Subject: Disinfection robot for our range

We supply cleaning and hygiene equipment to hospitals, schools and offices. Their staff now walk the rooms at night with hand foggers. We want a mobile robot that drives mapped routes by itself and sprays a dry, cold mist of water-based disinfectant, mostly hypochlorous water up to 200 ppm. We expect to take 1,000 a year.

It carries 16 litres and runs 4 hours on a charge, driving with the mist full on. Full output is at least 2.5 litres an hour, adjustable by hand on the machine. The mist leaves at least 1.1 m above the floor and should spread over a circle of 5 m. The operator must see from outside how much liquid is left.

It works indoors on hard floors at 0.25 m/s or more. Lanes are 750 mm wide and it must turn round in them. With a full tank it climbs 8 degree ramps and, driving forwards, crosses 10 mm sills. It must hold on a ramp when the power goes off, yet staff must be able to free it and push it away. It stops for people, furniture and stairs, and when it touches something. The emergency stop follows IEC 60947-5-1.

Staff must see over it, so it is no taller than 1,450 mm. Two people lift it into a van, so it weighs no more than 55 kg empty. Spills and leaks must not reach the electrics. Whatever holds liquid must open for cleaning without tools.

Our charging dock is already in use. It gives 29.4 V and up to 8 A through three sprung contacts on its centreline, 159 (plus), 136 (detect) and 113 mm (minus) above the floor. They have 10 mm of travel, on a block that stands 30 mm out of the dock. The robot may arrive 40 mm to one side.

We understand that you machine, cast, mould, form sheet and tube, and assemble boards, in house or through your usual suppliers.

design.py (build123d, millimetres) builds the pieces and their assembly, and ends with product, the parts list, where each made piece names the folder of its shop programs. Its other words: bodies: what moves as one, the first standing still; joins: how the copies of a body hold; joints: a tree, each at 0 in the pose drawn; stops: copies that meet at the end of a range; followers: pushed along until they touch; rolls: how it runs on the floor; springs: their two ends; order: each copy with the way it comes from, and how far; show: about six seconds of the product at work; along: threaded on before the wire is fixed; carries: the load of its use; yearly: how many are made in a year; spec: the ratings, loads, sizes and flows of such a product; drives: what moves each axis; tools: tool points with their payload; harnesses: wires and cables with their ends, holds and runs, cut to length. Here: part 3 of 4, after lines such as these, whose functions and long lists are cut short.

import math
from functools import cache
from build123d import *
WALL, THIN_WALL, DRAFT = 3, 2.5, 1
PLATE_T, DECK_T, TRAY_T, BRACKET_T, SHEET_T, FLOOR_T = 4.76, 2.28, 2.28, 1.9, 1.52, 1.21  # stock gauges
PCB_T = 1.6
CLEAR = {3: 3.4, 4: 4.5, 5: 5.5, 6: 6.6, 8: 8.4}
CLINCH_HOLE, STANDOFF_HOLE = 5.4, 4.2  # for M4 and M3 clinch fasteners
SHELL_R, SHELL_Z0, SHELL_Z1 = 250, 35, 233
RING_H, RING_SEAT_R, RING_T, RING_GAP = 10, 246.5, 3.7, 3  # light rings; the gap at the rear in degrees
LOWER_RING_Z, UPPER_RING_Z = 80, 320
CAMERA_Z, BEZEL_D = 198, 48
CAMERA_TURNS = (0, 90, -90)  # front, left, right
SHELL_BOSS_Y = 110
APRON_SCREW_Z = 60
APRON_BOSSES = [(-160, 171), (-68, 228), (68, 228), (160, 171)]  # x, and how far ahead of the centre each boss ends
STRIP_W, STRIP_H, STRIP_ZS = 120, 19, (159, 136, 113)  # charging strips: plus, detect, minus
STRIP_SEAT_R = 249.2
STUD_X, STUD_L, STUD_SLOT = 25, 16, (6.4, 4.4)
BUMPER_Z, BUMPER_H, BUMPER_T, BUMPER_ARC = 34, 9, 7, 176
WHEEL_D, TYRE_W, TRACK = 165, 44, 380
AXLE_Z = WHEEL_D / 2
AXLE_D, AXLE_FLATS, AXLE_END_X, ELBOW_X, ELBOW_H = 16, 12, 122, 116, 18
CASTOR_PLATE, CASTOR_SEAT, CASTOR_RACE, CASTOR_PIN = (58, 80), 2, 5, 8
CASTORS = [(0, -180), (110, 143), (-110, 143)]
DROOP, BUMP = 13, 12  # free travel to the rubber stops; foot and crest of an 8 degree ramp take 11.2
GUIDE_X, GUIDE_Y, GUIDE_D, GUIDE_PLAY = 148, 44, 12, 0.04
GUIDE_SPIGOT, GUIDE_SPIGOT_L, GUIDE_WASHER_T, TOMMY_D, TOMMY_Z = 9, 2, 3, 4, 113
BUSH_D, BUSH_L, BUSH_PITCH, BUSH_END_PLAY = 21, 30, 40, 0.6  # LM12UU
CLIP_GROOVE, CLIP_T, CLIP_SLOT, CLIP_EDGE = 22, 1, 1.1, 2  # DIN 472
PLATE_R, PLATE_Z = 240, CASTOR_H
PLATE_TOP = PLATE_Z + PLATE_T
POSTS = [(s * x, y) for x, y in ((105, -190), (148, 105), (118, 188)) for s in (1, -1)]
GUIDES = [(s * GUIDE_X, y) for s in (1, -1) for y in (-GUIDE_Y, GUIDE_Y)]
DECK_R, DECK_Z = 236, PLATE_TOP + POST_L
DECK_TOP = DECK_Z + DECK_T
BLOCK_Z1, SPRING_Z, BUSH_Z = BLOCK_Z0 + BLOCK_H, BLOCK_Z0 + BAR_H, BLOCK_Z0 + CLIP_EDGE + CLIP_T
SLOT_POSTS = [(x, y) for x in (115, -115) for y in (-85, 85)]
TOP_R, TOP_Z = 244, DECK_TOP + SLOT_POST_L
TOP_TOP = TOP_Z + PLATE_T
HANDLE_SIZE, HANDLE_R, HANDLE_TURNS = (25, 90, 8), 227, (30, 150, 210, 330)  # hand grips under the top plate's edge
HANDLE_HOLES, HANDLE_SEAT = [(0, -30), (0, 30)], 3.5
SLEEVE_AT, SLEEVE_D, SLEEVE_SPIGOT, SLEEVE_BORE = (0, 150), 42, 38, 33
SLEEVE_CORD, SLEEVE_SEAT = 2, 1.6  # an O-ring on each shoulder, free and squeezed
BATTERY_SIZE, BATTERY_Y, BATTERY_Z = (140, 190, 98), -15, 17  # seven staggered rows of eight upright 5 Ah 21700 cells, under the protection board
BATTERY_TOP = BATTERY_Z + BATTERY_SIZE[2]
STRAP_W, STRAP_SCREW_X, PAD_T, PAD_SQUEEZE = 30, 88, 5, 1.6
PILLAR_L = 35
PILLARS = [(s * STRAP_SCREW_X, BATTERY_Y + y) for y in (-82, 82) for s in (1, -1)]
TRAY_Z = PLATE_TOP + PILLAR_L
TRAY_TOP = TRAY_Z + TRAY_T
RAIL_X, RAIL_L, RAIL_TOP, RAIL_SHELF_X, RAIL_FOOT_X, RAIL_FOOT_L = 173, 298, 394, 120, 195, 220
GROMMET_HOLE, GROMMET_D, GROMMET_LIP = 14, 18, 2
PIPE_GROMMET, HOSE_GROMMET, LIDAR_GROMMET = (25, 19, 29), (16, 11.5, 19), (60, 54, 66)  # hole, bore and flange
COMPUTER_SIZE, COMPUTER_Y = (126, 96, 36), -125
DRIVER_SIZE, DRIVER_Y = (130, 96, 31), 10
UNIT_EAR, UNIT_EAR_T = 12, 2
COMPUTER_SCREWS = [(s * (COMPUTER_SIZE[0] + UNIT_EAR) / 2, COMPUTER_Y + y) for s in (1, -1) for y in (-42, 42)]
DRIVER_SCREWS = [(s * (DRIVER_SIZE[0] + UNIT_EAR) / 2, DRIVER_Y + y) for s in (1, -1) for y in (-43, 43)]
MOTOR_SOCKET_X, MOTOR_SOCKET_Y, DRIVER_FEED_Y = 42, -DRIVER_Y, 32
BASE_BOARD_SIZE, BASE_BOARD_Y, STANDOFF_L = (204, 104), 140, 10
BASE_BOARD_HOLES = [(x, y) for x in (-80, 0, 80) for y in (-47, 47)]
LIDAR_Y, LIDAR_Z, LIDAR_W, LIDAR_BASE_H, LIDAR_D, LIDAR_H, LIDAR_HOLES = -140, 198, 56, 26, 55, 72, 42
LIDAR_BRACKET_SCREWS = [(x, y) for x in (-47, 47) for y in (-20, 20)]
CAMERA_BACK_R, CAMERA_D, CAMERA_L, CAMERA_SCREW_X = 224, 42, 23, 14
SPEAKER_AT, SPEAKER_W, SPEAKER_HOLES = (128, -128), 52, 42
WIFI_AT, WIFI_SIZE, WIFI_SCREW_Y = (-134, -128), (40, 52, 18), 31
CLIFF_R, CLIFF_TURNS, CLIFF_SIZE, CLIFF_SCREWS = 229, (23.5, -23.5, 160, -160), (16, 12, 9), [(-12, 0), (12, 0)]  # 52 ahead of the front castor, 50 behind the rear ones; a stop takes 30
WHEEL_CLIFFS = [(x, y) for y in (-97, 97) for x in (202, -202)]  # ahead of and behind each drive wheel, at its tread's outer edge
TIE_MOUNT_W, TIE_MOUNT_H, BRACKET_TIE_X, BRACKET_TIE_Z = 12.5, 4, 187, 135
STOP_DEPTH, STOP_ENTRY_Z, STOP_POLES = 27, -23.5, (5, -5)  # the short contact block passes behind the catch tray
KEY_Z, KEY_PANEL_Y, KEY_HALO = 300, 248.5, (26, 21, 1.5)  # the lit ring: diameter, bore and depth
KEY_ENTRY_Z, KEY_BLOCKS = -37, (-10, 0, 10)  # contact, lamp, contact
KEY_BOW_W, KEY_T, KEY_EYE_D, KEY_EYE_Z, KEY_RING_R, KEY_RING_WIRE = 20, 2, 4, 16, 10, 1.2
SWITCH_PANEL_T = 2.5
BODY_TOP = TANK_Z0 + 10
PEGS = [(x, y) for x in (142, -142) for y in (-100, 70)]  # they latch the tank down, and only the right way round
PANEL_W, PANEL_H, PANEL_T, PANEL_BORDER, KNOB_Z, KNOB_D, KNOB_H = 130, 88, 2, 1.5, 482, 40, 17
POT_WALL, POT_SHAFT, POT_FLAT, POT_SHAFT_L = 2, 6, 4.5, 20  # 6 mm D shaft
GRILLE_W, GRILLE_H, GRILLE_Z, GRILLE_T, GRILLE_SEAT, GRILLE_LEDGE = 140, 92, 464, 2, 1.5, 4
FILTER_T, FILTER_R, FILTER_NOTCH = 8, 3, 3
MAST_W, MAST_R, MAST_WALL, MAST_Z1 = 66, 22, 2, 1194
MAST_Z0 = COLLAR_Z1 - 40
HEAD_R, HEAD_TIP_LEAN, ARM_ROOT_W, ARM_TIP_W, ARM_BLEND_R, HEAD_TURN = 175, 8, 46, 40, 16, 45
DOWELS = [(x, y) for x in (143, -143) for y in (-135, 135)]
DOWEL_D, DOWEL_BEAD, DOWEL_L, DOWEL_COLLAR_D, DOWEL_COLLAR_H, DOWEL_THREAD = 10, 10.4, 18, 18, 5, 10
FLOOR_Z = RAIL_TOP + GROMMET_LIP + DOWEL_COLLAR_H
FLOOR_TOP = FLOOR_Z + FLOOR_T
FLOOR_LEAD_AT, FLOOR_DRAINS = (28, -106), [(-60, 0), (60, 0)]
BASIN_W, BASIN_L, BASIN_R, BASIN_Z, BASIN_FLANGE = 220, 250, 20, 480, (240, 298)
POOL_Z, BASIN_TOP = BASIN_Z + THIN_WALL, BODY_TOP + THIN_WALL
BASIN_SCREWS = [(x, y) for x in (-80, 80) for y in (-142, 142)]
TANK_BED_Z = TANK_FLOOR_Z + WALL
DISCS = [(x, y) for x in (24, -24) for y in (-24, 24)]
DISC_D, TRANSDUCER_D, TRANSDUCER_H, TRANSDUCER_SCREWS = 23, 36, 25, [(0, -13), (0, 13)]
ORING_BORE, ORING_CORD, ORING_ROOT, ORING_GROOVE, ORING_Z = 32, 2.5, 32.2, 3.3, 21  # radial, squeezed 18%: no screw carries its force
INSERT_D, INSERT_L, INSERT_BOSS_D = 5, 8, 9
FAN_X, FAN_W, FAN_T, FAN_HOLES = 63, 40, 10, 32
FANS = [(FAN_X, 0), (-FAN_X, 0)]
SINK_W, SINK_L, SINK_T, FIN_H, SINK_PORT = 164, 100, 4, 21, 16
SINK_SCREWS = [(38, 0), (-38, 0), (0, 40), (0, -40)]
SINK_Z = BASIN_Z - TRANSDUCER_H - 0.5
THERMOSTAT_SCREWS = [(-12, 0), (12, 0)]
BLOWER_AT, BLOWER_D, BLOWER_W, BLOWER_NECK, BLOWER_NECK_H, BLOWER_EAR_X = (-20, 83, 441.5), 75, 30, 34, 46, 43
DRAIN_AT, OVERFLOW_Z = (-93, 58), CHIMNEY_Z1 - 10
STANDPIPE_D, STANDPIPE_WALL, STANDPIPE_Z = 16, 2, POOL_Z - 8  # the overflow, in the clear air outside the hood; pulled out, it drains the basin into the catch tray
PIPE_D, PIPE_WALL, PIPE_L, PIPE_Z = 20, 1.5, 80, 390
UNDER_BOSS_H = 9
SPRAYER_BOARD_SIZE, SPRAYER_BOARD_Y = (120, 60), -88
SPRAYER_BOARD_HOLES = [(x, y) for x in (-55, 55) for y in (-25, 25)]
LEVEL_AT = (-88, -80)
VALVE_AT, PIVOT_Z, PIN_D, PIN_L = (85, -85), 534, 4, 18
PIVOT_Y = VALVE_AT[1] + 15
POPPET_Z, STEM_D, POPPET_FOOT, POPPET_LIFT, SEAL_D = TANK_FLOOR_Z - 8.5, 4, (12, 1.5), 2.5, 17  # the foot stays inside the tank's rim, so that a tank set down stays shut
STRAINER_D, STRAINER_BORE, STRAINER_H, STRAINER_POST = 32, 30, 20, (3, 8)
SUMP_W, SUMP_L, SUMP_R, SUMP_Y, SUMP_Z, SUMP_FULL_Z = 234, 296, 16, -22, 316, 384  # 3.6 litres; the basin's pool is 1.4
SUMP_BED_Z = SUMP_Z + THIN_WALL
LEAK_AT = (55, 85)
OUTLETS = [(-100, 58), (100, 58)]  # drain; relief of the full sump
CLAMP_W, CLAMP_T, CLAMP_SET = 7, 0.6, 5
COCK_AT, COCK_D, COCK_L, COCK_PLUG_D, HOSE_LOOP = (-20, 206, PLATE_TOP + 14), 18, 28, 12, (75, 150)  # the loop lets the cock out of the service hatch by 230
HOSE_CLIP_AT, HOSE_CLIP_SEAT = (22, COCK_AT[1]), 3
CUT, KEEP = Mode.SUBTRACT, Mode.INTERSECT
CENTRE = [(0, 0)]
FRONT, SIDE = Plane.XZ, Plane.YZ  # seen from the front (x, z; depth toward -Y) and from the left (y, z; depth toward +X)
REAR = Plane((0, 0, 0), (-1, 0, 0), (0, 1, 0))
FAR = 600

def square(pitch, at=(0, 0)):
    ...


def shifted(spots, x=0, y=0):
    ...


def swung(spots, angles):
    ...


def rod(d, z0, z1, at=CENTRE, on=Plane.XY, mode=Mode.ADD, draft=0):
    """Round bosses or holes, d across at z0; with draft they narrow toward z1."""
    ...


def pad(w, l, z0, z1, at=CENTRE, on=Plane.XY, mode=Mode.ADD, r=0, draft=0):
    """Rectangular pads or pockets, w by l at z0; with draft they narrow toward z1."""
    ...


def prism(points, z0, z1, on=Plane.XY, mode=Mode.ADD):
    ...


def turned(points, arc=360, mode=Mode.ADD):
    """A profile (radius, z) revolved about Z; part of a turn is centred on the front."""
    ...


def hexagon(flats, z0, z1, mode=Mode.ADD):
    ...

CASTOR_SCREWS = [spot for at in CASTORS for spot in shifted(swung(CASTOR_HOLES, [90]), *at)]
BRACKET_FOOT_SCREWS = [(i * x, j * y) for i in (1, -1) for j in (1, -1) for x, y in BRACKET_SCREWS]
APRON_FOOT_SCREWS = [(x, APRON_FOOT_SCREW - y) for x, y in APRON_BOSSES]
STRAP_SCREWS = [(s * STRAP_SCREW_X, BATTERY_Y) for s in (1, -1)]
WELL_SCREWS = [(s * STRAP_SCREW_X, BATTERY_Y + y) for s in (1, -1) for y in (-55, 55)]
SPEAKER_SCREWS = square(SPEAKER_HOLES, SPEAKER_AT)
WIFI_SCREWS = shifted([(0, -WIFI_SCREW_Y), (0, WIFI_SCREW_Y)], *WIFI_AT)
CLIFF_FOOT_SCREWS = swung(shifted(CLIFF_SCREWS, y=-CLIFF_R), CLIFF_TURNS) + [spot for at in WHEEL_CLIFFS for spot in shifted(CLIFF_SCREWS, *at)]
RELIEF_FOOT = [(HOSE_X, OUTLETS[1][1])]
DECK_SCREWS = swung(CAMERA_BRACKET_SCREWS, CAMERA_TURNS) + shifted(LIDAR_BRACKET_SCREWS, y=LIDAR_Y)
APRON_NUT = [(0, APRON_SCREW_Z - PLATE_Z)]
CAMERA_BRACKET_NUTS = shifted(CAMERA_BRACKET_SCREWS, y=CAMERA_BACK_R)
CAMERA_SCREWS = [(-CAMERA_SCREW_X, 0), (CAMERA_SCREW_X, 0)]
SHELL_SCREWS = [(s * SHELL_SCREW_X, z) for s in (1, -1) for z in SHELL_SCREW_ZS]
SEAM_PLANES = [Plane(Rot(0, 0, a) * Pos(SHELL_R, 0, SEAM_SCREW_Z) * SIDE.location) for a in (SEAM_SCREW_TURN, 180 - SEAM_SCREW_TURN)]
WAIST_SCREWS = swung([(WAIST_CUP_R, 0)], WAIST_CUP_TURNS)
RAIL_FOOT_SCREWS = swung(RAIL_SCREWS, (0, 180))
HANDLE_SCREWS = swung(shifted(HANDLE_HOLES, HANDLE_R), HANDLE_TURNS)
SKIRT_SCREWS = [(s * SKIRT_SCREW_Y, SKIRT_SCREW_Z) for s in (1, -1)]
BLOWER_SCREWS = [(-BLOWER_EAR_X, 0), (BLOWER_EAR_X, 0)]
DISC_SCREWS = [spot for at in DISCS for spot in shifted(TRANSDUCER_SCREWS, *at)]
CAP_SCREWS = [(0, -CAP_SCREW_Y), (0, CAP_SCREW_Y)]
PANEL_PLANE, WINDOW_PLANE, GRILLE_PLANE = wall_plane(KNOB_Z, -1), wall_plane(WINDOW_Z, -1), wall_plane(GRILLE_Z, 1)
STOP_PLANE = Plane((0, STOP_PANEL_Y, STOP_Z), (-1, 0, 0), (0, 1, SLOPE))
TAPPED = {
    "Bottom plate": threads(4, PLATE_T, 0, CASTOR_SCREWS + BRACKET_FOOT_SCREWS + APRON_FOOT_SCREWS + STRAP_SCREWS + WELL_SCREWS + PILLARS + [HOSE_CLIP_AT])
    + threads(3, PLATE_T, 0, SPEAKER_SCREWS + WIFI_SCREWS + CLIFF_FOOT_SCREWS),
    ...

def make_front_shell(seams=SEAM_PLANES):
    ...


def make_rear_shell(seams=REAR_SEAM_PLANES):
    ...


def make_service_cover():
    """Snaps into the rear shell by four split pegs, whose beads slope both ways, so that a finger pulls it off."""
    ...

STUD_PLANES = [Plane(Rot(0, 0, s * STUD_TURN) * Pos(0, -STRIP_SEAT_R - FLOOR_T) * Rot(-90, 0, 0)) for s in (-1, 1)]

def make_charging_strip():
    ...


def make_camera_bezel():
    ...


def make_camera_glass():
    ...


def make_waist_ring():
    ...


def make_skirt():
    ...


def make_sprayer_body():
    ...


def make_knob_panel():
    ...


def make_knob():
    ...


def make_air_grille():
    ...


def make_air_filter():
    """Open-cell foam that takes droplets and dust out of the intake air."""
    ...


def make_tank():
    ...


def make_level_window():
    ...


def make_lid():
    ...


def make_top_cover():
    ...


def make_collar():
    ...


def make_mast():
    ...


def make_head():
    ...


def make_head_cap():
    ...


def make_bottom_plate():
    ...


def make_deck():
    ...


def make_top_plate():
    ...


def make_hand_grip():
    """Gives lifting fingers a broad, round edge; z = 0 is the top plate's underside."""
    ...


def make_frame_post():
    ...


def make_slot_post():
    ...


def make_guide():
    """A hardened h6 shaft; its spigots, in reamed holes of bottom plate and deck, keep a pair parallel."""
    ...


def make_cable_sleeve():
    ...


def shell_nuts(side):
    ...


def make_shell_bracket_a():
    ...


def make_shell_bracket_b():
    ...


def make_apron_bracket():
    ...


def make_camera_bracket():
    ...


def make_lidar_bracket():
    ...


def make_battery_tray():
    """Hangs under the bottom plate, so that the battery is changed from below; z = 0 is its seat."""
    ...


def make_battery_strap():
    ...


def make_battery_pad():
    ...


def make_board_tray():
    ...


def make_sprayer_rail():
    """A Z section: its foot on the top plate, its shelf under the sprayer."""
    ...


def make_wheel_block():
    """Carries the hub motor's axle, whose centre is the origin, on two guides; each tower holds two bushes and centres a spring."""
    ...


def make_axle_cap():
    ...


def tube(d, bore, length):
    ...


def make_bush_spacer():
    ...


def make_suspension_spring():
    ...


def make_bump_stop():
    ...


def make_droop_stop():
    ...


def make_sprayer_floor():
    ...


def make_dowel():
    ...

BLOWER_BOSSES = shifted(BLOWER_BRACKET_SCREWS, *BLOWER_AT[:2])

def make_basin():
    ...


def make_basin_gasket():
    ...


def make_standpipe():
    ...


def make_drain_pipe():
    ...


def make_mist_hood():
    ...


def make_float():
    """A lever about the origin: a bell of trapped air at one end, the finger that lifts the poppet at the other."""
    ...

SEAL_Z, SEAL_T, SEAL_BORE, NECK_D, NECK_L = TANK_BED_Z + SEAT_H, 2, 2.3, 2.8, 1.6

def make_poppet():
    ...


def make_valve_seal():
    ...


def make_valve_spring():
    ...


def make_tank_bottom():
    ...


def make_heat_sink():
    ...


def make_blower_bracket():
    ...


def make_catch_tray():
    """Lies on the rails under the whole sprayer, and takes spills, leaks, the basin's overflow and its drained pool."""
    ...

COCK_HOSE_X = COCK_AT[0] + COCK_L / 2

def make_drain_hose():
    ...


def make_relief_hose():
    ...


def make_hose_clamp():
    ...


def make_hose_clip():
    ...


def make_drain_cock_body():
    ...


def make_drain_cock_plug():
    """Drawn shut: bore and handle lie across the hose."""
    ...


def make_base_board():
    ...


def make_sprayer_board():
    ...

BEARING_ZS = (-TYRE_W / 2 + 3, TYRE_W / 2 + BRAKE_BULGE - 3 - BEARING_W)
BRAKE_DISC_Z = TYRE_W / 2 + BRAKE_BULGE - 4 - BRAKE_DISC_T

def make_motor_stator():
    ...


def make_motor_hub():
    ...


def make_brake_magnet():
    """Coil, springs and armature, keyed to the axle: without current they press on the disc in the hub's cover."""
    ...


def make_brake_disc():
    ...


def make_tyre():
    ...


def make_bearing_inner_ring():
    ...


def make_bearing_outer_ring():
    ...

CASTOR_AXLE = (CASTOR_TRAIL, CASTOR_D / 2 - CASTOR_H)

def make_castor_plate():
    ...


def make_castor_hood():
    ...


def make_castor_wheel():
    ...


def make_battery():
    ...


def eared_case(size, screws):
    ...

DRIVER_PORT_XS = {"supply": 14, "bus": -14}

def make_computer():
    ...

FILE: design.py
def make_motor_driver():
    w, l, h = DRIVER_SIZE
    with BuildPart() as driver:
        eared_case(DRIVER_SIZE, shifted(DRIVER_SCREWS, y=-DRIVER_Y))
        pad(10, 23, h - 9, h, [(s * MOTOR_SOCKET_X, MOTOR_SOCKET_Y) for s in (1, -1)], mode=CUT)  # Mini-Fit 2x5
        for port, width in (("supply", 11), ("bus", 13)):  # XT30 and JST XH 4
            pad(width, 6, h - 6, h, [(DRIVER_PORT_XS[port], DRIVER_FEED_Y)], mode=CUT)
        pad(3, 46, h - 3, h, [(x, -14) for x in range(-24, 25, 8)], mode=CUT)  # cooling slots
    return driver.part


def make_lidar():
    with BuildPart() as lidar:
        pad(LIDAR_W, LIDAR_W, 0, LIDAR_BASE_H, r=5)
        rod(LIDAR_D, LIDAR_BASE_H, LIDAR_H, draft=4)
        fillet(lidar.edges().sort_by(Axis.Z)[-1], 3)
        rod(3, 0, 8, square(LIDAR_HOLES), mode=CUT)
        pad(10, 5, -LIDAR_W / 2, 5 - LIDAR_W / 2, [(0, 12)], FRONT, CUT)
    return lidar.part


def make_camera():
    with BuildPart() as camera:
        turned([(0, 0), (CAMERA_D / 2, 0), (CAMERA_D / 2, CAMERA_L), (18, CAMERA_L), (18, CAMERA_L - 6), (7, CAMERA_L - 6), (7, CAMERA_L - 1), (5, CAMERA_L - 1), (3, CAMERA_L - 3), (0, CAMERA_L - 3)])
        rod(4, CAMERA_L - 6, CAMERA_L - 3, swung([(12.5, 0)], range(0, 360, 45)))  # infrared lamps
        rod(3, 0, 8, CAMERA_SCREWS, mode=CUT)
        pad(10, 5, 0, 5, mode=CUT)
    return camera.part


def make_cliff_sensor():
    w, l, h = CLIFF_SIZE
    with BuildPart() as sensor:
        pad(w, l, 0, h, r=1)
        pad(2 * w, 8, 0, UNIT_EAR_T, r=3)
        rod(CLEAR[3], 0, UNIT_EAR_T, CLIFF_SCREWS, mode=CUT)
        rod(3, 0, 1, [(-2, 0), (2, 0)], mode=CUT)  # emitter and receiver
        pad(8.1, 4.8, h - 5, h, mode=CUT)  # JST PH 3
    return sensor.part


def make_wifi_unit():
    w, l, h = WIFI_SIZE
    with BuildPart() as unit:
        pad(w, l, 0, h, r=4)
        pad(14, 2 * WIFI_SCREW_Y + 10, 0, UNIT_EAR_T, r=3)
        rod(CLEAR[3], 0, UNIT_EAR_T, [(0, -WIFI_SCREW_Y), (0, WIFI_SCREW_Y)], mode=CUT)
        rod(9, h, h + 60, [(-10, -16)], draft=1)  # aerial
        pad(10, 5, h - 5, h, mode=CUT)
    return unit.part


def make_loudspeaker():
    with BuildPart() as speaker:
        pad(SPEAKER_W, SPEAKER_W, 0, 2.6, r=5)
        turned([(0, 0), (23.5, 0), (23.5, 3), (16, 20.6), (20, 20.6), (20, 34.6), (0, 34.6)])
        turned([(0, 0), (22, 0), (7, 12), (0, 9)], mode=CUT)
        rod(CLEAR[3], 0, 2.6, square(SPEAKER_HOLES), mode=CUT)
        pad(18, 10, 12, 13.5, [(0, 21)])  # solder tags
    return speaker.part


def light_strip(arc):
    with BuildPart() as ring:
        turned([(RING_SEAT_R, 0), (RING_SEAT_R + RING_T, 0, 1), (RING_SEAT_R + RING_T, RING_H, 1), (RING_SEAT_R, RING_H)], arc)
    return ring.part


def make_light_ring():
    return light_strip(360 - RING_GAP)


def make_half_light_ring():
    """Each shell carries its own half, and comes off with it."""
    return light_strip(179.8)


def make_bumper():
    with BuildPart() as bumper:
        turned([(SHELL_R, 0), (SHELL_R + BUMPER_T, 0, 4), (SHELL_R + BUMPER_T, BUMPER_H, 4), (SHELL_R, BUMPER_H)], BUMPER_ARC)
    return bumper.part


SWITCH_TAIL = [(9, -17), (10, -15.5), (10, -14.5), (9.4, -14.5), (9.4, -12.5), (11, -12.5)]  # the groove that a contact block snaps into


def contact_adapter():
    pad(30, 30, -20, -12.5, r=2)
    turned([(0, -17), (10.1, -17), (10.1, -14.45), (9.5, -14.45), (9.5, -13.8), (10.2, -12.5), (0, -12.5)], mode=CUT)
    turned([(11.3, -19), (13, -19), (13, -12.5), (11.3, -12.5)], mode=CUT)
    for size in ((24, 3), (3, 24)):
        pad(*size, -19, -12.5, mode=CUT)


def make_stop_button_body():
    with BuildPart() as body:
        turned([(0, -17), *SWITCH_TAIL, (11, 0), (14.75, 0), (14.75, 8, 1.2), (9.15, 8), (9.15, 2.2), (0, 2.2)])
    return body.part


def make_stop_button_head():
    with BuildPart() as head:
        turned([(0, 7.2), (9, 7.2), (9, 14), (15, 14, 1.5), (15, 29, 9), (0, 29)])
    return head.part


def switch_nut(height):
    with BuildPart() as nut:
        rod(29, -SWITCH_PANEL_T - height, -SWITCH_PANEL_T)
        rod(22, -FAR, 0, mode=CUT)
        rod(2.8, -FAR, 0, swung([(14.5, 0)], range(15, 360, 30)), mode=CUT)
    return nut.part


def make_stop_button_nut():
    return switch_nut(6)


def make_stop_button_contacts():
    with BuildPart() as contacts:
        contact_adapter()
        pad(9.7, 38, -STOP_DEPTH, -20, [(x, 0) for x in STOP_POLES])
        pad(4.5, 12, STOP_ENTRY_Z - 2, STOP_ENTRY_Z + 2, [(x, y) for x in STOP_POLES for y in (-19, 19)], mode=CUT)  # wire entries
    return contacts.part


def make_key_switch_head():
    with BuildPart() as head:
        turned([(0, -8), (8, -8), (8, -17), *SWITCH_TAIL, (11, 0), (15, 0), (15, 1.5), (13.5, 3), (8.15, 3), (8.15, -4), (0, -4)])
        pad(3, 2.4, -1.6, 0, [(0, 11.5)])  # lug
        add(make_key_switch_halo(), mode=CUT)
    return head.part


def make_key_switch_halo():
    d, bore, depth = KEY_HALO
    with BuildPart() as lens:
        turned([(bore / 2, 3 - depth), (d / 2, 3 - depth), (d / 2, 3.5, 0.4), (bore / 2, 3.5, 0.4)])
    return lens.part


def make_key_switch_lock():
    with BuildPart() as lock:
        rod(16, -4, 3.5)
        pad(2, 8, 3, 7)
        pad(KEY_BOW_W, 14, -KEY_T / 2, KEY_T / 2, [(0, KEY_EYE_Z - 3)], SIDE, r=5)
        rod(KEY_EYE_D, -KEY_T / 2, KEY_T / 2, [(0, KEY_EYE_Z)], SIDE, CUT)
    return lock.part


def make_key_ring():
    return o_ring(2 * KEY_RING_R - KEY_RING_WIRE, KEY_RING_WIRE)


def make_spare_key():
    """Hangs by its eye, which is the origin."""
    with BuildPart() as key:
        pad(KEY_BOW_W, 18, -KEY_T / 2, KEY_T / 2, [(0, -5)], SIDE, r=7)
        prism([(-3, -13), (3, -13), (3, -18), (1.5, -20), (3, -22), (1.5, -24), (2.5, -26), (0, -29), (-3, -27)], -0.8, 0.8, SIDE)
        rod(KEY_EYE_D, -KEY_T / 2, KEY_T / 2, on=SIDE, mode=CUT)
    return key.part


def make_key_switch_nut():
    return switch_nut(5)


def make_key_switch_contacts():
    with BuildPart() as contacts:
        contact_adapter()
        pad(9.8, 40, -45, -20, [(x, 0) for x in KEY_BLOCKS])
        pad(5, 8, KEY_ENTRY_Z - 2, KEY_ENTRY_Z + 2, [(x, y) for x in KEY_BLOCKS for y in (-20, 20)], mode=CUT)  # wire entries
    return contacts.part


# ---- Bought: parts of the sprayer
def make_potentiometer():
    with BuildPart() as body:
        rod(16.5, -8.5, 0)
        pad(14, 12.5, -3.3, -1.9, [(0, -6.25)])
        pad(2.2, 17.5, -3.8, -3.3, [(x, -8.75) for x in (-5, 0, 5)])  # lugs
        rod(7, 0, 7)
        pad(0.9, 2.4, -0.5, 1.5, [(7.8, 0)])  # locating tab
        rod(POT_SHAFT + 0.12, -1.5, 7, mode=CUT)
    return body.part


def make_potentiometer_shaft():
    with BuildPart() as shaft:
        rod(POT_SHAFT, -1.4, POT_SHAFT_L)
        chamfer(shaft.edges().sort_by(Axis.Z)[-1], 0.5)
        pad(POT_SHAFT, POT_SHAFT, POT_SHAFT_L - 10, POT_SHAFT_L, [(0, POT_FLAT)], mode=CUT)
    return shaft.part


def make_potentiometer_nut():
    with BuildPart() as nut:
        rod(11.6, POT_WALL, POT_WALL + 0.5)
        hexagon(10, POT_WALL + 0.5, POT_WALL + 2.5)
        rod(7, 0, 7, mode=CUT)
    return nut.part


def make_transducer():
    with BuildPart() as unit:
        rod(TRANSDUCER_D, 0, TRANSDUCER_H)
        chamfer(unit.edges().sort_by(Axis.Z)[-1], 0.6)  # leads the O-ring on, and the can into its cup
        z0, z1 = ORING_Z - ORING_GROOVE / 2, ORING_Z + ORING_GROOVE / 2
        turned([(ORING_ROOT / 2, z0), (TRANSDUCER_D, z0), (TRANSDUCER_D, z1), (ORING_ROOT / 2, z1)], mode=CUT)
        rod(3, 0, 6, TRANSDUCER_SCREWS, mode=CUT)
        rod(DISC_D - 2, TRANSDUCER_H - 2, TRANSDUCER_H, mode=CUT)  # the glass-faced disc
        pad(7.6, 6, 0, 5, mode=CUT)  # JST XH socket
    return unit.part


def o_ring(bore, cord):
    with BuildPart() as ring:
        Torus((bore + cord) / 2, cord / 2)
    return ring.part


def make_transducer_seal():
    return o_ring(ORING_BORE, ORING_CORD)


def make_valve_strainer():
    """A thimble over the tank's valve; it is pulled off by its tab through the filling opening."""
    with BuildPart() as strainer:
        rod(STRAINER_D, 0, STRAINER_H)
        rod(STRAINER_BORE, 0, STRAINER_H - 1.5, mode=CUT)
        with BuildSketch(Plane.XY.offset(1)):
            with PolarLocations(STRAINER_BORE / 2, 24, start_angle=7.5):
                Rectangle(4, 2)
        extrude(amount=STRAINER_H - 4, mode=CUT)
        pad(2, 20, STRAINER_H, STRAINER_H + 12, r=0.8)
    return strainer.part


def make_thermostat():
    with BuildPart() as thermostat:
        pad(32, 9, 0, 0.8, r=4)
        rod(CLEAR[3], 0, 1, THERMOSTAT_SCREWS, mode=CUT)
        rod(17, 0, 4.5)
        rod(15, 0, 11)
        pad(6.3, 0.8, 10, 20, [(0, -5), (0, 5)])
    return thermostat.part


def make_blower_housing():
    """About its axis Z, with the inlet at +Z and the outlet toward +Y."""
    neck = [(-(BLOWER_D - BLOWER_NECK) / 2, BLOWER_W / 2)]
    with BuildPart() as housing:
        rod(BLOWER_D, 0, BLOWER_W)
        pad(BLOWER_NECK, BLOWER_W, -BLOWER_NECK_H, 0, neck, FRONT, r=2)
        pad(2 * BLOWER_EAR_X + 9, 9, 0, 3, r=4)
        rod(CLEAR[3], 0, 3, BLOWER_SCREWS, mode=CUT)
        rod(BLOWER_D - 4, 2, BLOWER_W - 2, mode=CUT)
        pad(BLOWER_NECK - 5, BLOWER_W - 4, -BLOWER_NECK_H, 0, neck, FRONT, CUT)
        rod(48, 2, BLOWER_W, mode=CUT)
        rod(24, 2, 16)  # motor
    return housing.part


def make_blower_impeller():
    with BuildPart() as impeller:
        turned([(12.1, 3), (30, 3), (30, 4.5), (14, 4.5), (14, 18), (0, 18), (0, 16.1), (12.1, 16.1)])
        with BuildSketch(Plane.XY.offset(4.5)):
            with PolarLocations(26, 18):
                Rectangle(7, 1, rotation=30)
        extrude(amount=BLOWER_W - 8)
    return impeller.part


def make_fan_frame():
    with BuildPart() as frame:
        pad(FAN_W, FAN_W, 0, FAN_T, r=3)
        rod(FAN_W - 2, 0, FAN_T, mode=CUT)
        rod(CLEAR[3], 0, FAN_T, square(FAN_HOLES), mode=CUT)
        for size in ((FAN_W, 2), (2, FAN_W)):
            pad(*size, 0, 1.5)
        turned([(0, 0), (10, 0), (10, 1.5), (8, 1.5), (8, 8), (0, 8)])  # motor
    return frame.part


def make_fan_rotor():
    with BuildPart() as rotor:
        with Locations(*[Rot(0, 0, k * 360 / 7) * Pos(13.5, 0, 5.7) * Rot(35, 0, 0) for k in range(7)]):
            Box(9, 8, 0.8)
        turned([(8.1, 2), (10.5, 2), (10.5, 9.5), (0, 9.5), (0, 8.1), (8.1, 8.1)])
    return rotor.part


LEVEL_SEAL_T = 1.6


def make_level_switch():
    with BuildPart() as switch:
        turned([(0, -14), (4, -14), (4, 0), (9, 0), (9, 3), (4, 3), (4, 5), (11, 5, 2), (11, 21, 2), (4, 21), (4, 29), (6, 29), (6, 31), (0, 31)])
    return switch.part


def make_level_switch_seal():
    return tube(16, 8, 2)


def nut(d, flats, height):
    with BuildPart() as piece:
        hexagon(flats, 0, height)
        rod(d, 0, height, mode=CUT)
    return piece.part


def make_level_switch_nut():
    return nut(8, 13, 4)


# ---- Bought: standard parts
def make_float_pin():
    with BuildPart() as pin:
        rod(PIN_D, 0, PIN_L)
        chamfer(pin.edges().filter_by(GeomType.CIRCLE), 0.4)
    return pin.part


def make_guide_bush():
    with BuildPart() as bush:
        rod(BUSH_D, 0, BUSH_L)
        chamfer(bush.edges().filter_by(GeomType.CIRCLE), 0.4)
        for z in (0, BUSH_L - 0.6):  # the seals lie inside the sleeve's ends
            rod(17.4, z, z + 0.6, mode=CUT)
        rod(GUIDE_D + GUIDE_PLAY, 0, BUSH_L, mode=CUT)
    return bush.part


def make_bush_circlip():
    lugs = [(-4, -8), (4, -8)]
    with BuildPart() as ring:
        rod(CLIP_GROOVE, 0, CLIP_T)
        rod(CLIP_GROOVE - 4, 0, CLIP_T, [(0, -0.4)], mode=CUT)
        rod(3.8, 0, CLIP_T, lugs)
        pad(5, CLIP_GROOVE, 0, CLIP_T, [(0, -CLIP_GROOVE / 2)], mode=CUT)
        rod(2, 0, CLIP_T, lugs, mode=CUT)
    return ring.part


def make_guide_washer():
    return tube(17, 6.4, GUIDE_WASHER_T)


def grommet(hole, bore, flange, panel):
    with BuildPart() as ring:
        rod(flange, 0, GROMMET_LIP)
        rod(hole, -panel, 0)
        rod(flange, -panel - GROMMET_LIP, -panel)
        chamfer(ring.edges().sort_by(Axis.Z)[0], 1.4)  # leads it through the panel
        rod(bore, -panel - GROMMET_LIP, GROMMET_LIP, mode=CUT)
    return ring.part


def make_dowel_grommet():
    return grommet(GROMMET_HOLE, DOWEL_D, GROMMET_D, BRACKET_T)


def make_pipe_grommet():
    return grommet(*PIPE_GROMMET, FLOOR_T)


def make_deck_grommet():
    return grommet(*HOSE_GROMMET, DECK_T)


def make_plate_grommet():
    return grommet(*HOSE_GROMMET, PLATE_T)


def make_lidar_grommet():
    return grommet(*LIDAR_GROMMET, DECK_T)


def make_sleeve_seal():
    return o_ring(SLEEVE_SPIGOT, SLEEVE_CORD)


def heat_set_insert(thread, d, length):
    with BuildPart() as insert:
        rod(d, -length, 0)
        rod(thread, -length, 0, mode=CUT)
    return insert.part


def make_sink_insert():
    return heat_set_insert(4, INSERT_D, INSERT_L)


def make_tray_pillar():
    with BuildPart() as pillar:
        hexagon(7, 0, PILLAR_L)
        rod(4, -8, 0)
        rod(4, PILLAR_L - 8, PILLAR_L, mode=CUT)
    return pillar.part


def clinch_nut(d, hole, across, height):
    with BuildPart() as piece:
        turned([(d / 2, -0.9), (hole / 2, -0.9), (hole / 2, 0), (across / 2, 0), (across / 2, height), (d / 2, height)])
    return piece.part


def make_clinch_nut():
    return clinch_nut(4, CLINCH_HOLE, 7.9, 2)


def make_small_clinch_nut():
    return clinch_nut(3, STANDOFF_HOLE, 6.3, 1.5)


def make_board_standoff():
    return tube(STANDOFF_HOLE, 3, STANDOFF_L)


def make_strip_stud():
    with BuildPart() as stud:
        rod(4, 0, STUD_L)
    return stud.part


NUT_H, WASHER_T = 3.2, 0.8


def make_strip_nut():
    return nut(4, 7, NUT_H)


def make_lock_nut():
    with BuildPart() as piece:
        hexagon(7, 0, NUT_H)
        turned([(0, NUT_H), (3.3, NUT_H), (3.3, 5, 0.8), (0, 5)])
        rod(4, 0, 5, mode=CUT)
    return piece.part


def make_strip_washer():
    return tube(9, 4.3, WASHER_T)


def make_tie_mount():
    with BuildPart() as mount:
        pad(TIE_MOUNT_W, TIE_MOUNT_W, 0, 1.2, r=1)
        pad(5, 8, 0, TIE_MOUNT_H)
        pad(5, 4, 1.2, TIE_MOUNT_H - 1.2, mode=CUT)
    return mount.part


SCREW_HEADS = {  # diameter, height, edge radius, key size (0: cross recess)
    ("ISO4762", 4): (7, 4, 0.4, 3), ("ISO4762", 5): (8.5, 5, 0.5, 4), ("ISO7380", 4): (7.6, 2.2, 1.9, 2.5), ("ISO7380", 6): (10.5, 3.3, 2.8, 4),
    ("ISO7045", 3): (5.6, 2.4, 1.3, 0), ("ISO7045", 4): (8, 3.1, 1.6, 0), ("ISO7045", 5): (9.5, 3.7, 2, 0), ("TAPPING", 2.9): (5.5, 2.4, 1, 0)}


def make_screw(standard, d, length):
    head_d, head_h, edge, key = SCREW_HEADS[standard, d]
    tip_r, tip_l = (0.1 * d, 0.8 * d) if standard == "TAPPING" else (0.38 * d, 0.12 * d)
    with BuildPart() as screw:
        turned([(0, -length), (tip_r, -length), (d / 2, tip_l - length), (d / 2, 0), (head_d / 2, 0), (head_d / 2, head_h, edge), (0, head_h)])
        if key:
            hexagon(key, 0.45 * head_h, head_h, CUT)
        else:
            pad(head_d / 2, d / 5, 0.4 * head_h, head_h, mode=CUT)
            pad(d / 5, head_d / 2, 0.4 * head_h, head_h, mode=CUT)
    return screw.part


# ---- Places
HALF_TURN, FLIP = Rot(0, 0, 180), Rot(180, 0, 0)
BOTH = [Location(), HALF_TURN]  # left and right, or front and rear


def on_top(spots, z):
    return [Pos(x, y, z) for x, y in spots]


def beneath(spots, z):
    return [Pos(x, y, z) * FLIP for x, y in spots]


def each(outer, inner):
    return [a * b for a in outer for b in inner]


WHEEL_PLACES = each(BOTH, [Pos(TRACK / 2, 0, AXLE_Z) * SIDE.location])
BLOCK_PLACES = each(BOTH, [Pos(GUIDE_X, 0, AXLE_Z)])
CASTOR_PLACES = each(on_top(CASTORS, PLATE_Z), [Rot(0, 0, 90)])
CAMERA_SIDES = [Rot(0, 0, a) for a in CAMERA_TURNS]
CAMERA_PLACES = each(CAMERA_SIDES, [Pos(0, -CAMERA_BACK_R, CAMERA_Z) * FRONT.location])
CLIFF_PLACES = [Rot(0, 0, a) * Pos(0, -CLIFF_R, PLATE_TOP) for a in CLIFF_TURNS] + on_top(WHEEL_CLIFFS, PLATE_TOP)
CLAMP_PLACES = beneath(OUTLETS, SUMP_Z - CLAMP_SET) + [Pos(COCK_HOSE_X + CLAMP_SET, *COCK_AT[1:]) * SIDE.location]
LEVEL_PLACES = [Pos(*LEVEL_AT, POOL_Z), Pos(*LEAK_AT, SUMP_BED_Z)]
STRIP_PLACES = [Pos(0, 0, z) for z in STRIP_ZS]
STUD_PLACES = each(STRIP_PLACES, [plane.location for plane in STUD_PLANES])
STUD_GRIP = STRIP_SEAT_R + FLOOR_T - (SHELL_R - WALL) + 0.04
LUG_Z, LUG_T = STUD_GRIP + WASHER_T + NUT_H, 0.8  # ring terminals lie between two nuts
STOP_PLACE = STOP_PLANE.location * Rot(0, 0, -90)
KEY_PLACE = Pos(0, KEY_PANEL_Y, KEY_Z) * REAR.location * Rot(0, 0, -90)
KEY_DROP = KEY_RING_R + (KEY_EYE_D - KEY_RING_WIRE) / 2 - 0.05  # from an eye to the middle of the key ring
KEY_RING_PLACE = Pos(0, KEY_PANEL_Y + KEY_EYE_Z, KEY_Z - KEY_DROP)
POT_PLACE = PANEL_PLANE.location * Pos(0, 0, -PANEL_T - POT_WALL)
BLOWER_PLACE = Pos(BLOWER_AT) * REAR.location
BASE_BOARD_PLACE = Pos(0, BASE_BOARD_Y, TRAY_Z + STANDOFF_L)
SPRAYER_BOARD_PLACE = Pos(0, SPRAYER_BOARD_Y, BASIN_Z - UNDER_BOSS_H) * FLIP
HEAD_PLACE = Pos(0, 0, MAST_Z1) * Rot(0, 0, -HEAD_TURN)
CAP_Z = -AXLE_D / 2 - PLATE_T
FAN_PLACES = beneath(FANS, SINK_Z - SINK_T - FIN_H)
BRACKET_PLACES = {"Shell bracket A": each(BOTH, [Pos(0, SHELL_BOSS_Y, PLATE_TOP)]), "Shell bracket B": each(BOTH, [Pos(0, SHELL_BOSS_Y, PLATE_TOP)]),
                  "Apron bracket": [Pos(x, -y, PLATE_Z) for x, y in APRON_BOSSES], "Camera bracket": each(CAMERA_SIDES, [Pos(0, -CAMERA_BACK_R, DECK_Z)]),
                  "Lidar bracket": [Pos(0, LIDAR_Y, DECK_Z)], "Sprayer rail": each(BOTH, [Pos(0, 0, TOP_TOP)]), "Board tray": [Pos(0, 0, TRAY_Z)]}
NUT_PLACES = {"Shell bracket A": each([FRONT.location], on_top(shell_nuts(1), BRACKET_T)), "Shell bracket B": each([FRONT.location], on_top(shell_nuts(-1), BRACKET_T)),
              "Apron bracket": each([FRONT.location], beneath(APRON_NUT, -BRACKET_T)), "Camera bracket": beneath(CAMERA_BRACKET_NUTS, -BRACKET_T),
              "Lidar bracket": beneath(LIDAR_BRACKET_SCREWS, -BRACKET_T), "Board tray": beneath(COMPUTER_SCREWS + DRIVER_SCREWS, 0),
              "Sprayer rail": each([SIDE.location], beneath(shifted(SKIRT_SCREWS, y=-TOP_TOP), RAIL_X - BRACKET_T))}
CLINCHED = {f"{piece}-{k}": each([place], NUT_PLACES[piece]) for piece, places in BRACKET_PLACES.items() for k, place in enumerate(places, 1)}
TIE_FACES = {"Bottom plate-1": Pos(0, 0, PLATE_TOP), "Board tray-1": Pos(0, 0, TRAY_TOP), "Deck-1": Pos(0, 0, DECK_Z) * FLIP, "Top plate-1": Pos(0, 0, TOP_TOP),
             "Sprayer floor-1": Pos(0, 0, FLOOR_Z) * FLIP, "Heat sink-1": Pos(0, 0, SINK_Z - (SINK_T + FIN_H) / 2) * Rot(0, -90, 0),
             **{f"{piece}-{k}": place * Pos(s * BRACKET_TIE_X, -BRACKET_T, BRACKET_TIE_Z - PLATE_TOP) * FRONT.location
                for piece, s in (("Shell bracket A", 1), ("Shell bracket B", -1)) for k, place in enumerate(BRACKET_PLACES[piece], 1)}}
TIE_MOUNTS = {name: (host, Pos(x, y) * TIE_FACES[host] * Rot(0, 0, turn)) for name, host, x, y, turn in (  # at no turn the cable runs fore and aft
    ("battery", "Bottom plate-1", 92, 130, 90), ("rear ring", "Bottom plate-1", 8, 226, 90),
    ("left fore", "Shell bracket B-2", 0, 0, 90), ("left aft", "Shell bracket A-1", 0, 0, 90), ("right fore", "Shell bracket A-2", 0, 0, 90), ("right aft", "Shell bracket B-1", 0, 0, 90),
    ("right 1", "Board tray-1", -82.5, -168, 0), ("right 2", "Board tray-1", -82.5, -78, 0), ("right 3", "Board tray-1", -84, 22, 0),
    ("computer front", "Board tray-1", -97, -25, 0), ("computer rear", "Board tray-1", -97, 45, 0), ("speaker", "Board tray-1", 70, -58, 90),
    ("charging 1", "Board tray-1", 97, -158, 0), ("charging 2", "Board tray-1", 97, -40, 0), ("charging 3", "Board tray-1", 97, 45, 0),
    ("left 1", "Board tray-1", 82.5, -168, 0), ("left 2", "Board tray-1", 82.5, -78, 0), ("left 3", "Board tray-1", 84, 22, 0),
    ("lidar", "Deck-1", 60, -90, 90), ("front camera", "Deck-1", -58, -180, 90), ("left camera", "Deck-1", 185, -55, 0), ("right camera", "Deck-1", -185, -55, 0),
    ("upper ring", "Top plate-1", 48, 150, 90), ("controls", "Top plate-1", -52, 152, 90), ("leak", "Top plate-1", 36, 122, 45),
    ("sprayer", "Sprayer floor-1", -14, FLOOR_LEAD_AT[1], 90), ("sprayer feed", "Top plate-1", 0, 85, 0), ("sprayer pair", "Top plate-1", 30, -45, 0),
    ("blower", "Heat sink-1", -SINK_W / 2, 0, 0))}
SCREWS = {  # the metric ones have a nylon locking patch
    "Frame screw": ("ISO7380", 6, 12), "Plate screw": ("ISO7380", 4, 6), "Bracket screw": ("ISO7380", 4, 8), "Cover screw": ("ISO4762", 4, 8), "Axle screw": ("ISO4762", 5, 16),
    "Dowel screw": ("ISO7045", 5, 12), "Unit screw": ("ISO7045", 3, 6), "Disc screw": ("ISO7045", 3, 8), "Fan screw": ("ISO7045", 3, 16), "Tapping screw": ("TAPPING", 2.9, 9.5),
    "Sink screw": ("ISO7045", 4, 12)}
FIXINGS = {  # what is fastened: the screw and its places
    "castors": ("Plate screw", beneath(CASTOR_SCREWS, PLATE_Z - CASTOR_SEAT)),
    "apron brackets": ("Plate screw", beneath(APRON_FOOT_SCREWS, PLATE_Z - BRACKET_T)),
    "shell brackets": ("Plate screw", on_top(BRACKET_FOOT_SCREWS, PLATE_TOP + BRACKET_T)),
    "battery strap": ("Plate screw", on_top(STRAP_SCREWS, PLATE_TOP + SHEET_T)),
    "battery tray": ("Plate screw", beneath(WELL_SCREWS, PLATE_Z - SHEET_T)),
    "board tray": ("Bracket screw", on_top(PILLARS, TRAY_TOP)),
    "units": ("Bracket screw", on_top(COMPUTER_SCREWS + DRIVER_SCREWS, TRAY_TOP + UNIT_EAR_T)),
    "deck brackets": ("Bracket screw", on_top(DECK_SCREWS, DECK_TOP)),
    "rails": ("Plate screw", on_top(RAIL_FOOT_SCREWS, TOP_TOP + BRACKET_T)),
    "post feet": ("Frame screw", beneath(POSTS, PLATE_Z) + beneath(GUIDES, PLATE_Z - GUIDE_WASHER_T)),
    "post heads": ("Frame screw", on_top(POSTS, DECK_TOP) + on_top(GUIDES, DECK_TOP + GUIDE_WASHER_T)),
    "slot post feet": ("Frame screw", beneath(SLOT_POSTS, DECK_Z)),
    "slot post heads": ("Frame screw", on_top(SLOT_POSTS, TOP_TOP)),
    "front shell": ("Cover screw", each([FRONT.location], on_top(SHELL_SCREWS, SHELL_BOSS_Y + WALL) + [Pos(x, APRON_SCREW_Z, y + WALL) for x, y in APRON_BOSSES])),
    "rear shell": ("Cover screw", each([REAR.location], on_top(SHELL_SCREWS, SHELL_BOSS_Y + WALL))),
    "waist ring": ("Cover screw", on_top(WAIST_SCREWS, TOP_TOP + WALL)),
    "skirt left": ("Cover screw", each([SIDE.location], on_top(SKIRT_SCREWS, RAIL_X + THIN_WALL))),
    "skirt right": ("Cover screw", each([HALF_TURN * SIDE.location], on_top(SKIRT_SCREWS, RAIL_X + THIN_WALL))),
    "left axle": ("Axle screw", each(BLOCK_PLACES[:1], beneath(CAP_SCREWS, CAP_Z))),
    "right axle": ("Axle screw", each(BLOCK_PLACES[1:], beneath(CAP_SCREWS, CAP_Z))),

    "dowels": ("Dowel screw", on_top(DOWELS, FLOOR_TOP + WALL)),
    "speaker and radio": ("Unit screw", on_top(SPEAKER_SCREWS, PLATE_TOP + 2.6) + on_top(WIFI_SCREWS, PLATE_TOP + UNIT_EAR_T)),
    "cliff sensors": ("Unit screw", on_top(CLIFF_FOOT_SCREWS, PLATE_TOP + UNIT_EAR_T)),
    "base board": ("Unit screw", each([BASE_BOARD_PLACE], on_top(BASE_BOARD_HOLES, PCB_T))),
    "lidar": ("Unit screw", beneath(square(LIDAR_HOLES, (0, LIDAR_Y)), LIDAR_Z - BRACKET_T)),
    **{f"camera {k}": ("Unit screw", each([place], beneath(CAMERA_SCREWS, -BRACKET_T))) for k, place in enumerate(CAMERA_PLACES, 1)},
    "thermostat": ("Unit screw", beneath(THERMOSTAT_SCREWS, SINK_Z - SINK_T - 0.8)),
    "blower": ("Unit screw", each([BLOWER_PLACE], on_top(BLOWER_SCREWS, 3))),
    "fans": ("Fan screw", each(FAN_PLACES, on_top(square(FAN_HOLES), FAN_T))),
    "hose clip": ("Bracket screw", on_top([HOSE_CLIP_AT], PLATE_TOP + HOSE_CLIP_SEAT)),
    "hand grips": ("Bracket screw", beneath(HANDLE_SCREWS, TOP_Z - HANDLE_SEAT)),
    "left seam": ("Tapping screw", [SEAM_PLANES[0].location]),
    "right seam": ("Tapping screw", [SEAM_PLANES[1].location]),
    "transducers": ("Disc screw", beneath(DISC_SCREWS, SINK_Z - SINK_T)),
    "basin": ("Tapping screw", on_top(BASIN_SCREWS, BASIN_TOP)),
    "heat sink": ("Sink screw", beneath(SINK_SCREWS, SINK_Z - SINK_T)),
    "blower bracket": ("Tapping screw", beneath(BLOWER_BOSSES, BASIN_Z - UNDER_BOSS_H - SHEET_T)),
    "sprayer board": ("Tapping screw", each([SPRAYER_BOARD_PLACE], on_top(SPRAYER_BOARD_HOLES, PCB_T))),
}


def copies(piece, places):
    return [place * piece for place in places]


def screws(kind):
    return copies(make_screw(*SCREWS[kind]), [place for name, places in FIXINGS.values() if name == kind for place in places])


if __name__ == "__main__":
    assembly = Compound(children=[
        Pos(0, 0, PLATE_Z) * make_bottom_plate(),  # Bottom plate-1
        *copies(make_frame_post(), on_top(POSTS, PLATE_TOP)),  # Frame post
        *copies(make_guide(), on_top(GUIDES, PLATE_TOP)),  # Guide
        *copies(make_guide_washer(), beneath(GUIDES, PLATE_Z) + on_top(GUIDES, DECK_TOP)),  # Guide washer
        Pos(0, 0, DECK_Z) * make_deck(),  # Deck-1
        *copies(make_slot_post(), on_top(SLOT_POSTS, DECK_TOP)),  # Slot post
        Pos(*SLEEVE_AT, DECK_TOP) * make_cable_sleeve(),  # Cable sleeve-1
        *copies(make_sleeve_seal(), [Pos(*SLEEVE_AT, z) for z in (DECK_TOP + SLEEVE_SEAT / 2, TOP_Z - SLEEVE_SEAT / 2)]),  # Sleeve seal
        Pos(0, 0, TOP_Z) * make_top_plate(),  # Top plate-1
        *copies(make_hand_grip(), [Rot(0, 0, a) * Pos(HANDLE_R, 0, TOP_Z) for a in HANDLE_TURNS]),  # Hand grip
        *copies(make_sprayer_rail(), BRACKET_PLACES["Sprayer rail"]),  # Sprayer rail
        *copies(make_dowel_grommet(), on_top(DOWELS, RAIL_TOP) + on_top(PEGS, BODY_TOP)),  # Dowel grommet
        *copies(make_pipe_grommet(), on_top([DRAIN_AT, FLOOR_LEAD_AT], FLOOR_TOP)),  # Pipe grommet
        Pos(*DRAIN_AT, PIPE_Z) * make_drain_pipe(),  # Drain pipe-1
        Location() * make_catch_tray(),  # Catch tray-1
        Location() * make_drain_hose(),  # Drain hose-1
        Location() * make_relief_hose(),  # Relief hose-1
        *copies(make_hose_clamp(), CLAMP_PLACES),  # Hose clamp
        *copies(make_plate_grommet(), on_top(OUTLETS, TOP_TOP) + on_top(RELIEF_FOOT, PLATE_TOP)),  # Plate grommet
        *copies(make_deck_grommet(), on_top(OUTLETS, DECK_TOP)),  # Deck grommet
        Pos(*HOSE_CLIP_AT, PLATE_TOP) * make_hose_clip(),  # Hose clip-1
        Pos(COCK_AT) * make_drain_cock_body(),  # Drain cock body-1
        Pos(COCK_AT) * make_drain_cock_plug(),  # Drain cock plug-1
        *copies(make_shell_bracket_a(), BRACKET_PLACES["Shell bracket A"]),  # Shell bracket A
        *copies(make_shell_bracket_b(), BRACKET_PLACES["Shell bracket B"]),  # Shell bracket B
        *copies(make_apron_bracket(), BRACKET_PLACES["Apron bracket"]),  # Apron bracket
        *copies(make_castor_plate(), CASTOR_PLACES),  # Castor plate
        *copies(make_castor_hood(), CASTOR_PLACES),  # Castor hood
        *copies(make_castor_wheel(), each(CASTOR_PLACES, each([FRONT.location * Pos(*CASTOR_AXLE)], [Location(), FLIP]))),  # Castor wheel
        *copies(make_wheel_block(), BLOCK_PLACES),  # Wheel block
        *copies(make_axle_cap(), each(BLOCK_PLACES, [Pos(0, 0, CAP_Z)])),  # Axle cap
        *copies(make_guide_bush(), each(on_top(GUIDES, BUSH_Z), [Location(), Pos(0, 0, BUSH_PITCH)])),  # Guide bush
        *copies(make_bush_spacer(), on_top(GUIDES, BUSH_Z + BUSH_L)),  # Bush spacer
        *copies(make_bush_circlip(), on_top(GUIDES, BUSH_Z - CLIP_T)),  # Bush circlip
        *copies(make_droop_stop(), on_top(GUIDES, PLATE_TOP)),  # Droop stop
        *copies(make_bump_stop(), on_top(GUIDES, BLOCK_Z1 + BUMP)),  # Bump stop
        *copies(make_suspension_spring(), on_top(GUIDES, SPRING_Z)),  # Suspension spring
        *copies(make_motor_stator(), WHEEL_PLACES),  # Motor stator
        *copies(make_brake_magnet(), WHEEL_PLACES),  # Brake magnet
        *copies(make_brake_disc(), each(WHEEL_PLACES, [Pos(0, 0, BRAKE_DISC_Z)])),  # Brake disc
        *copies(make_bearing_inner_ring(), each(WHEEL_PLACES, [Pos(0, 0, z) for z in BEARING_ZS])),  # Bearing inner ring
        *copies(make_bearing_outer_ring(), each(WHEEL_PLACES, [Pos(0, 0, z) for z in BEARING_ZS])),  # Bearing outer ring
        *copies(make_motor_hub(), WHEEL_PLACES),  # Motor hub
        *copies(make_tyre(), WHEEL_PLACES),  # Tyre
        Pos(0, BATTERY_Y, BATTERY_Z) * make_battery_tray(),  # Battery tray-1
        Pos(0, BATTERY_Y, BATTERY_Z) * make_battery(),  # Battery-1
        Pos(0, BATTERY_Y, BATTERY_TOP - PAD_SQUEEZE) * make_battery_pad(),  # Battery pad-1
        Pos(0, BATTERY_Y, PLATE_TOP) * make_battery_strap(),  # Battery strap-1
        *copies(make_tray_pillar(), on_top(PILLARS, PLATE_TOP)),  # Tray pillar
        Pos(0, 0, TRAY_Z) * make_board_tray(),  # Board tray-1
        *copies(make_clinch_nut(), [place for places in CLINCHED.values() for place in places]),  # Clinch nut
        *copies(make_board_standoff(), each([BASE_BOARD_PLACE], on_top(BASE_BOARD_HOLES, -STANDOFF_L))),  # Board standoff
        BASE_BOARD_PLACE * make_base_board(),  # Base board-1
        Pos(0, DRIVER_Y, TRAY_TOP) * make_motor_driver(),  # Motor driver-1
        Pos(0, COMPUTER_Y, TRAY_TOP) * make_computer(),  # Computer-1
        Pos(*WIFI_AT, PLATE_TOP) * make_wifi_unit(),  # Wifi unit-1
        Pos(*SPEAKER_AT, PLATE_TOP) * make_loudspeaker(),  # Loudspeaker-1
        *copies(make_cliff_sensor(), CLIFF_PLACES),  # Cliff sensor
        Pos(0, LIDAR_Y, DECK_Z) * make_lidar_bracket(),  # Lidar bracket-1
        Pos(0, LIDAR_Y, LIDAR_Z) * make_lidar(),  # Lidar-1
        Pos(0, LIDAR_Y, DECK_TOP) * make_lidar_grommet(),  # Lidar grommet-1
        *copies(make_camera_bracket(), BRACKET_PLACES["Camera bracket"]),  # Camera bracket
        *copies(make_camera(), CAMERA_PLACES),  # Camera
        *copies(make_camera_glass(), each(CAMERA_PLACES, [Pos(0, 0, CAMERA_L)])),  # Camera glass
        *copies(make_camera_bezel(), CAMERA_PLACES),  # Camera bezel
        Location() * make_front_shell(),  # Front shell-1
        HALF_TURN * make_rear_shell(),  # Rear shell-1
        HALF_TURN * make_service_cover(),  # Service cover-1
        *copies(make_charging_strip(), STRIP_PLACES),  # Charging strip
        *copies(make_strip_stud(), STUD_PLACES),  # Strip stud
        *copies(make_strip_washer(), each(STUD_PLACES, [Pos(0, 0, STUD_GRIP)])),  # Strip washer
        *copies(make_strip_nut(), each(STUD_PLACES[::2], [Pos(0, 0, STUD_GRIP + WASHER_T)])),  # Strip nut
        *copies(make_lock_nut(), [place * Pos(0, 0, z) for place, z in zip(STUD_PLACES, 3 * (LUG_Z + LUG_T, STUD_GRIP + WASHER_T))]),  # Lock nut
        Pos(0, 0, BUMPER_Z) * make_bumper(),  # Bumper-1
        *copies(make_half_light_ring(), each(BOTH, [Pos(0, 0, LOWER_RING_Z)])),  # Half light ring
        Pos(0, 0, UPPER_RING_Z) * make_light_ring(),  # Light ring-1
        Location() * make_waist_ring(),  # Waist ring-1
        Location() * make_skirt(),  # Skirt-1
        STOP_PLACE * make_stop_button_body(),  # Stop button body-1
        STOP_PLACE * make_stop_button_head(),  # Stop button head-1
        STOP_PLACE * make_stop_button_nut(),  # Stop button nut-1
        STOP_PLACE * make_stop_button_contacts(),  # Stop button contacts-1
        KEY_PLACE * make_key_switch_head(),  # Key switch head-1
        KEY_PLACE * Rot(0, 0, 90) * make_key_switch_lock(),  # Key switch lock-1
        KEY_PLACE * make_key_switch_halo(),  # Key switch halo-1
        KEY_RING_PLACE * FRONT.location * make_key_ring(),  # Key ring-1
        KEY_RING_PLACE * Pos(0, 0, -KEY_DROP) * make_spare_key(),  # Spare key-1
        KEY_PLACE * make_key_switch_nut(),  # Key switch nut-1
        KEY_PLACE * make_key_switch_contacts(),  # Key switch contacts-1
        Location() * make_sprayer_body(),  # Sprayer body-1
        Pos(0, 0, FLOOR_Z) * make_sprayer_floor(),  # Sprayer floor-1
        *copies(make_dowel(), on_top(DOWELS, RAIL_TOP + GROMMET_LIP)),  # Dowel
        GRILLE_PLANE.location * Pos(0, 0, -GRILLE_SEAT) * make_air_grille(),  # Air grille-1
        GRILLE_PLANE.location * Pos(0, 0, -GRILLE_SEAT - FILTER_T) * make_air_filter(),  # Air filter-1
        POT_PLACE * Pos(0, 0, POT_WALL) * make_knob_panel(),  # Knob panel-1
        POT_PLACE * make_potentiometer(),  # Potentiometer-1
        POT_PLACE * make_potentiometer_shaft(),  # Potentiometer shaft-1
        POT_PLACE * make_potentiometer_nut(),  # Potentiometer nut-1
        POT_PLACE * Pos(0, 0, POT_SHAFT_L + 2 - KNOB_H) * make_knob(),  # Knob-1
        Location() * make_basin(),  # Basin-1
        *copies(make_sink_insert(), beneath(SINK_SCREWS, SINK_Z)),  # Sink insert
        Pos(*DRAIN_AT, STANDPIPE_Z) * make_standpipe(),  # Standpipe-1
        Pos(0, 0, BASIN_TOP) * make_basin_gasket(),  # Basin gasket-1
        Location() * make_mist_hood(),  # Mist hood-1
        *copies(make_transducer(), on_top(DISCS, SINK_Z)),  # Transducer
        *copies(make_transducer_seal(), on_top(DISCS, SINK_Z + ORING_Z)),  # Transducer seal
        Pos(0, 0, SINK_Z) * make_heat_sink(),  # Heat sink-1
        Pos(0, 0, SINK_Z - SINK_T) * FLIP * make_thermostat(),  # Thermostat-1
        *copies(make_fan_frame(), FAN_PLACES),  # Fan frame
        *copies(make_fan_rotor(), FAN_PLACES),  # Fan rotor
        Pos(BLOWER_AT) * make_blower_bracket(),  # Blower bracket-1
        *copies(make_small_clinch_nut(), each([BLOWER_PLACE], beneath(BLOWER_SCREWS, -SHEET_T))),  # Small clinch nut
        BLOWER_PLACE * make_blower_housing(),  # Blower housing-1
        BLOWER_PLACE * make_blower_impeller(),  # Blower impeller-1
        SPRAYER_BOARD_PLACE * make_sprayer_board(),  # Sprayer board-1
        *copies(make_level_switch(), each(LEVEL_PLACES, [Pos(0, 0, LEVEL_SEAL_T)])),  # Level switch
        *copies(make_level_switch_seal(), LEVEL_PLACES),  # Level switch seal
        *copies(make_level_switch_nut(), each(LEVEL_PLACES, beneath(CENTRE, -THIN_WALL))),  # Level switch nut
        Pos(VALVE_AT[0], PIVOT_Y, PIVOT_Z) * make_float(),  # Float-1
        Pos(VALVE_AT[0] - PIN_L / 2, PIVOT_Y, PIVOT_Z) * SIDE.location * make_float_pin(),  # Float pin-1
        Location() * make_tank(),  # Tank-1
        Location() * make_tank_bottom(),  # Tank bottom-1
        WINDOW_PLANE.location * make_level_window(),  # Level window-1
        Pos(*VALVE_AT, POPPET_Z) * make_poppet(),  # Poppet-1
        Pos(*VALVE_AT, POPPET_Z + POPPET_FOOT[1]) * make_valve_spring(),  # Valve spring-1
        Pos(*VALVE_AT, SEAL_Z) * make_valve_seal(),  # Valve seal-1
        Pos(*VALVE_AT, TANK_BED_Z) * make_valve_strainer(),  # Valve strainer-1
        Location() * make_lid(),  # Lid-1
        Location() * make_top_cover(),  # Top cover-1
        Location() * make_collar(),  # Collar-1
        Pos(0, 0, MAST_Z0) * make_mast(),  # Mast-1
        HEAD_PLACE * make_head(),  # Head-1
        HEAD_PLACE * make_head_cap(),  # Head cap-1
        *copies(make_tie_mount(), [place for host, place in TIE_MOUNTS.values()]),  # Tie mount
        *screws("Frame screw"),  # Frame screw
        *screws("Plate screw"),  # Plate screw
        *screws("Bracket screw"),  # Bracket screw
        *screws("Cover screw"),  # Cover screw
        *screws("Axle screw"),  # Axle screw
        *screws("Dowel screw"),  # Dowel screw
        *screws("Unit screw"),  # Unit screw
        *screws("Disc screw"),  # Disc screw
        *screws("Fan screw"),  # Fan screw
        *screws("Tapping screw"),  # Tapping screw
        *screws("Sink screw"),  # Sink screw
    ])


# ---- Product
def made(material, finish, *names, **more):
    return {name: {"folder": name.lower().replace(" ", "_"), "material": material, "finish": finish, **({"threads": TAPPED[name]} if name in TAPPED else {}), **more} for name in names}
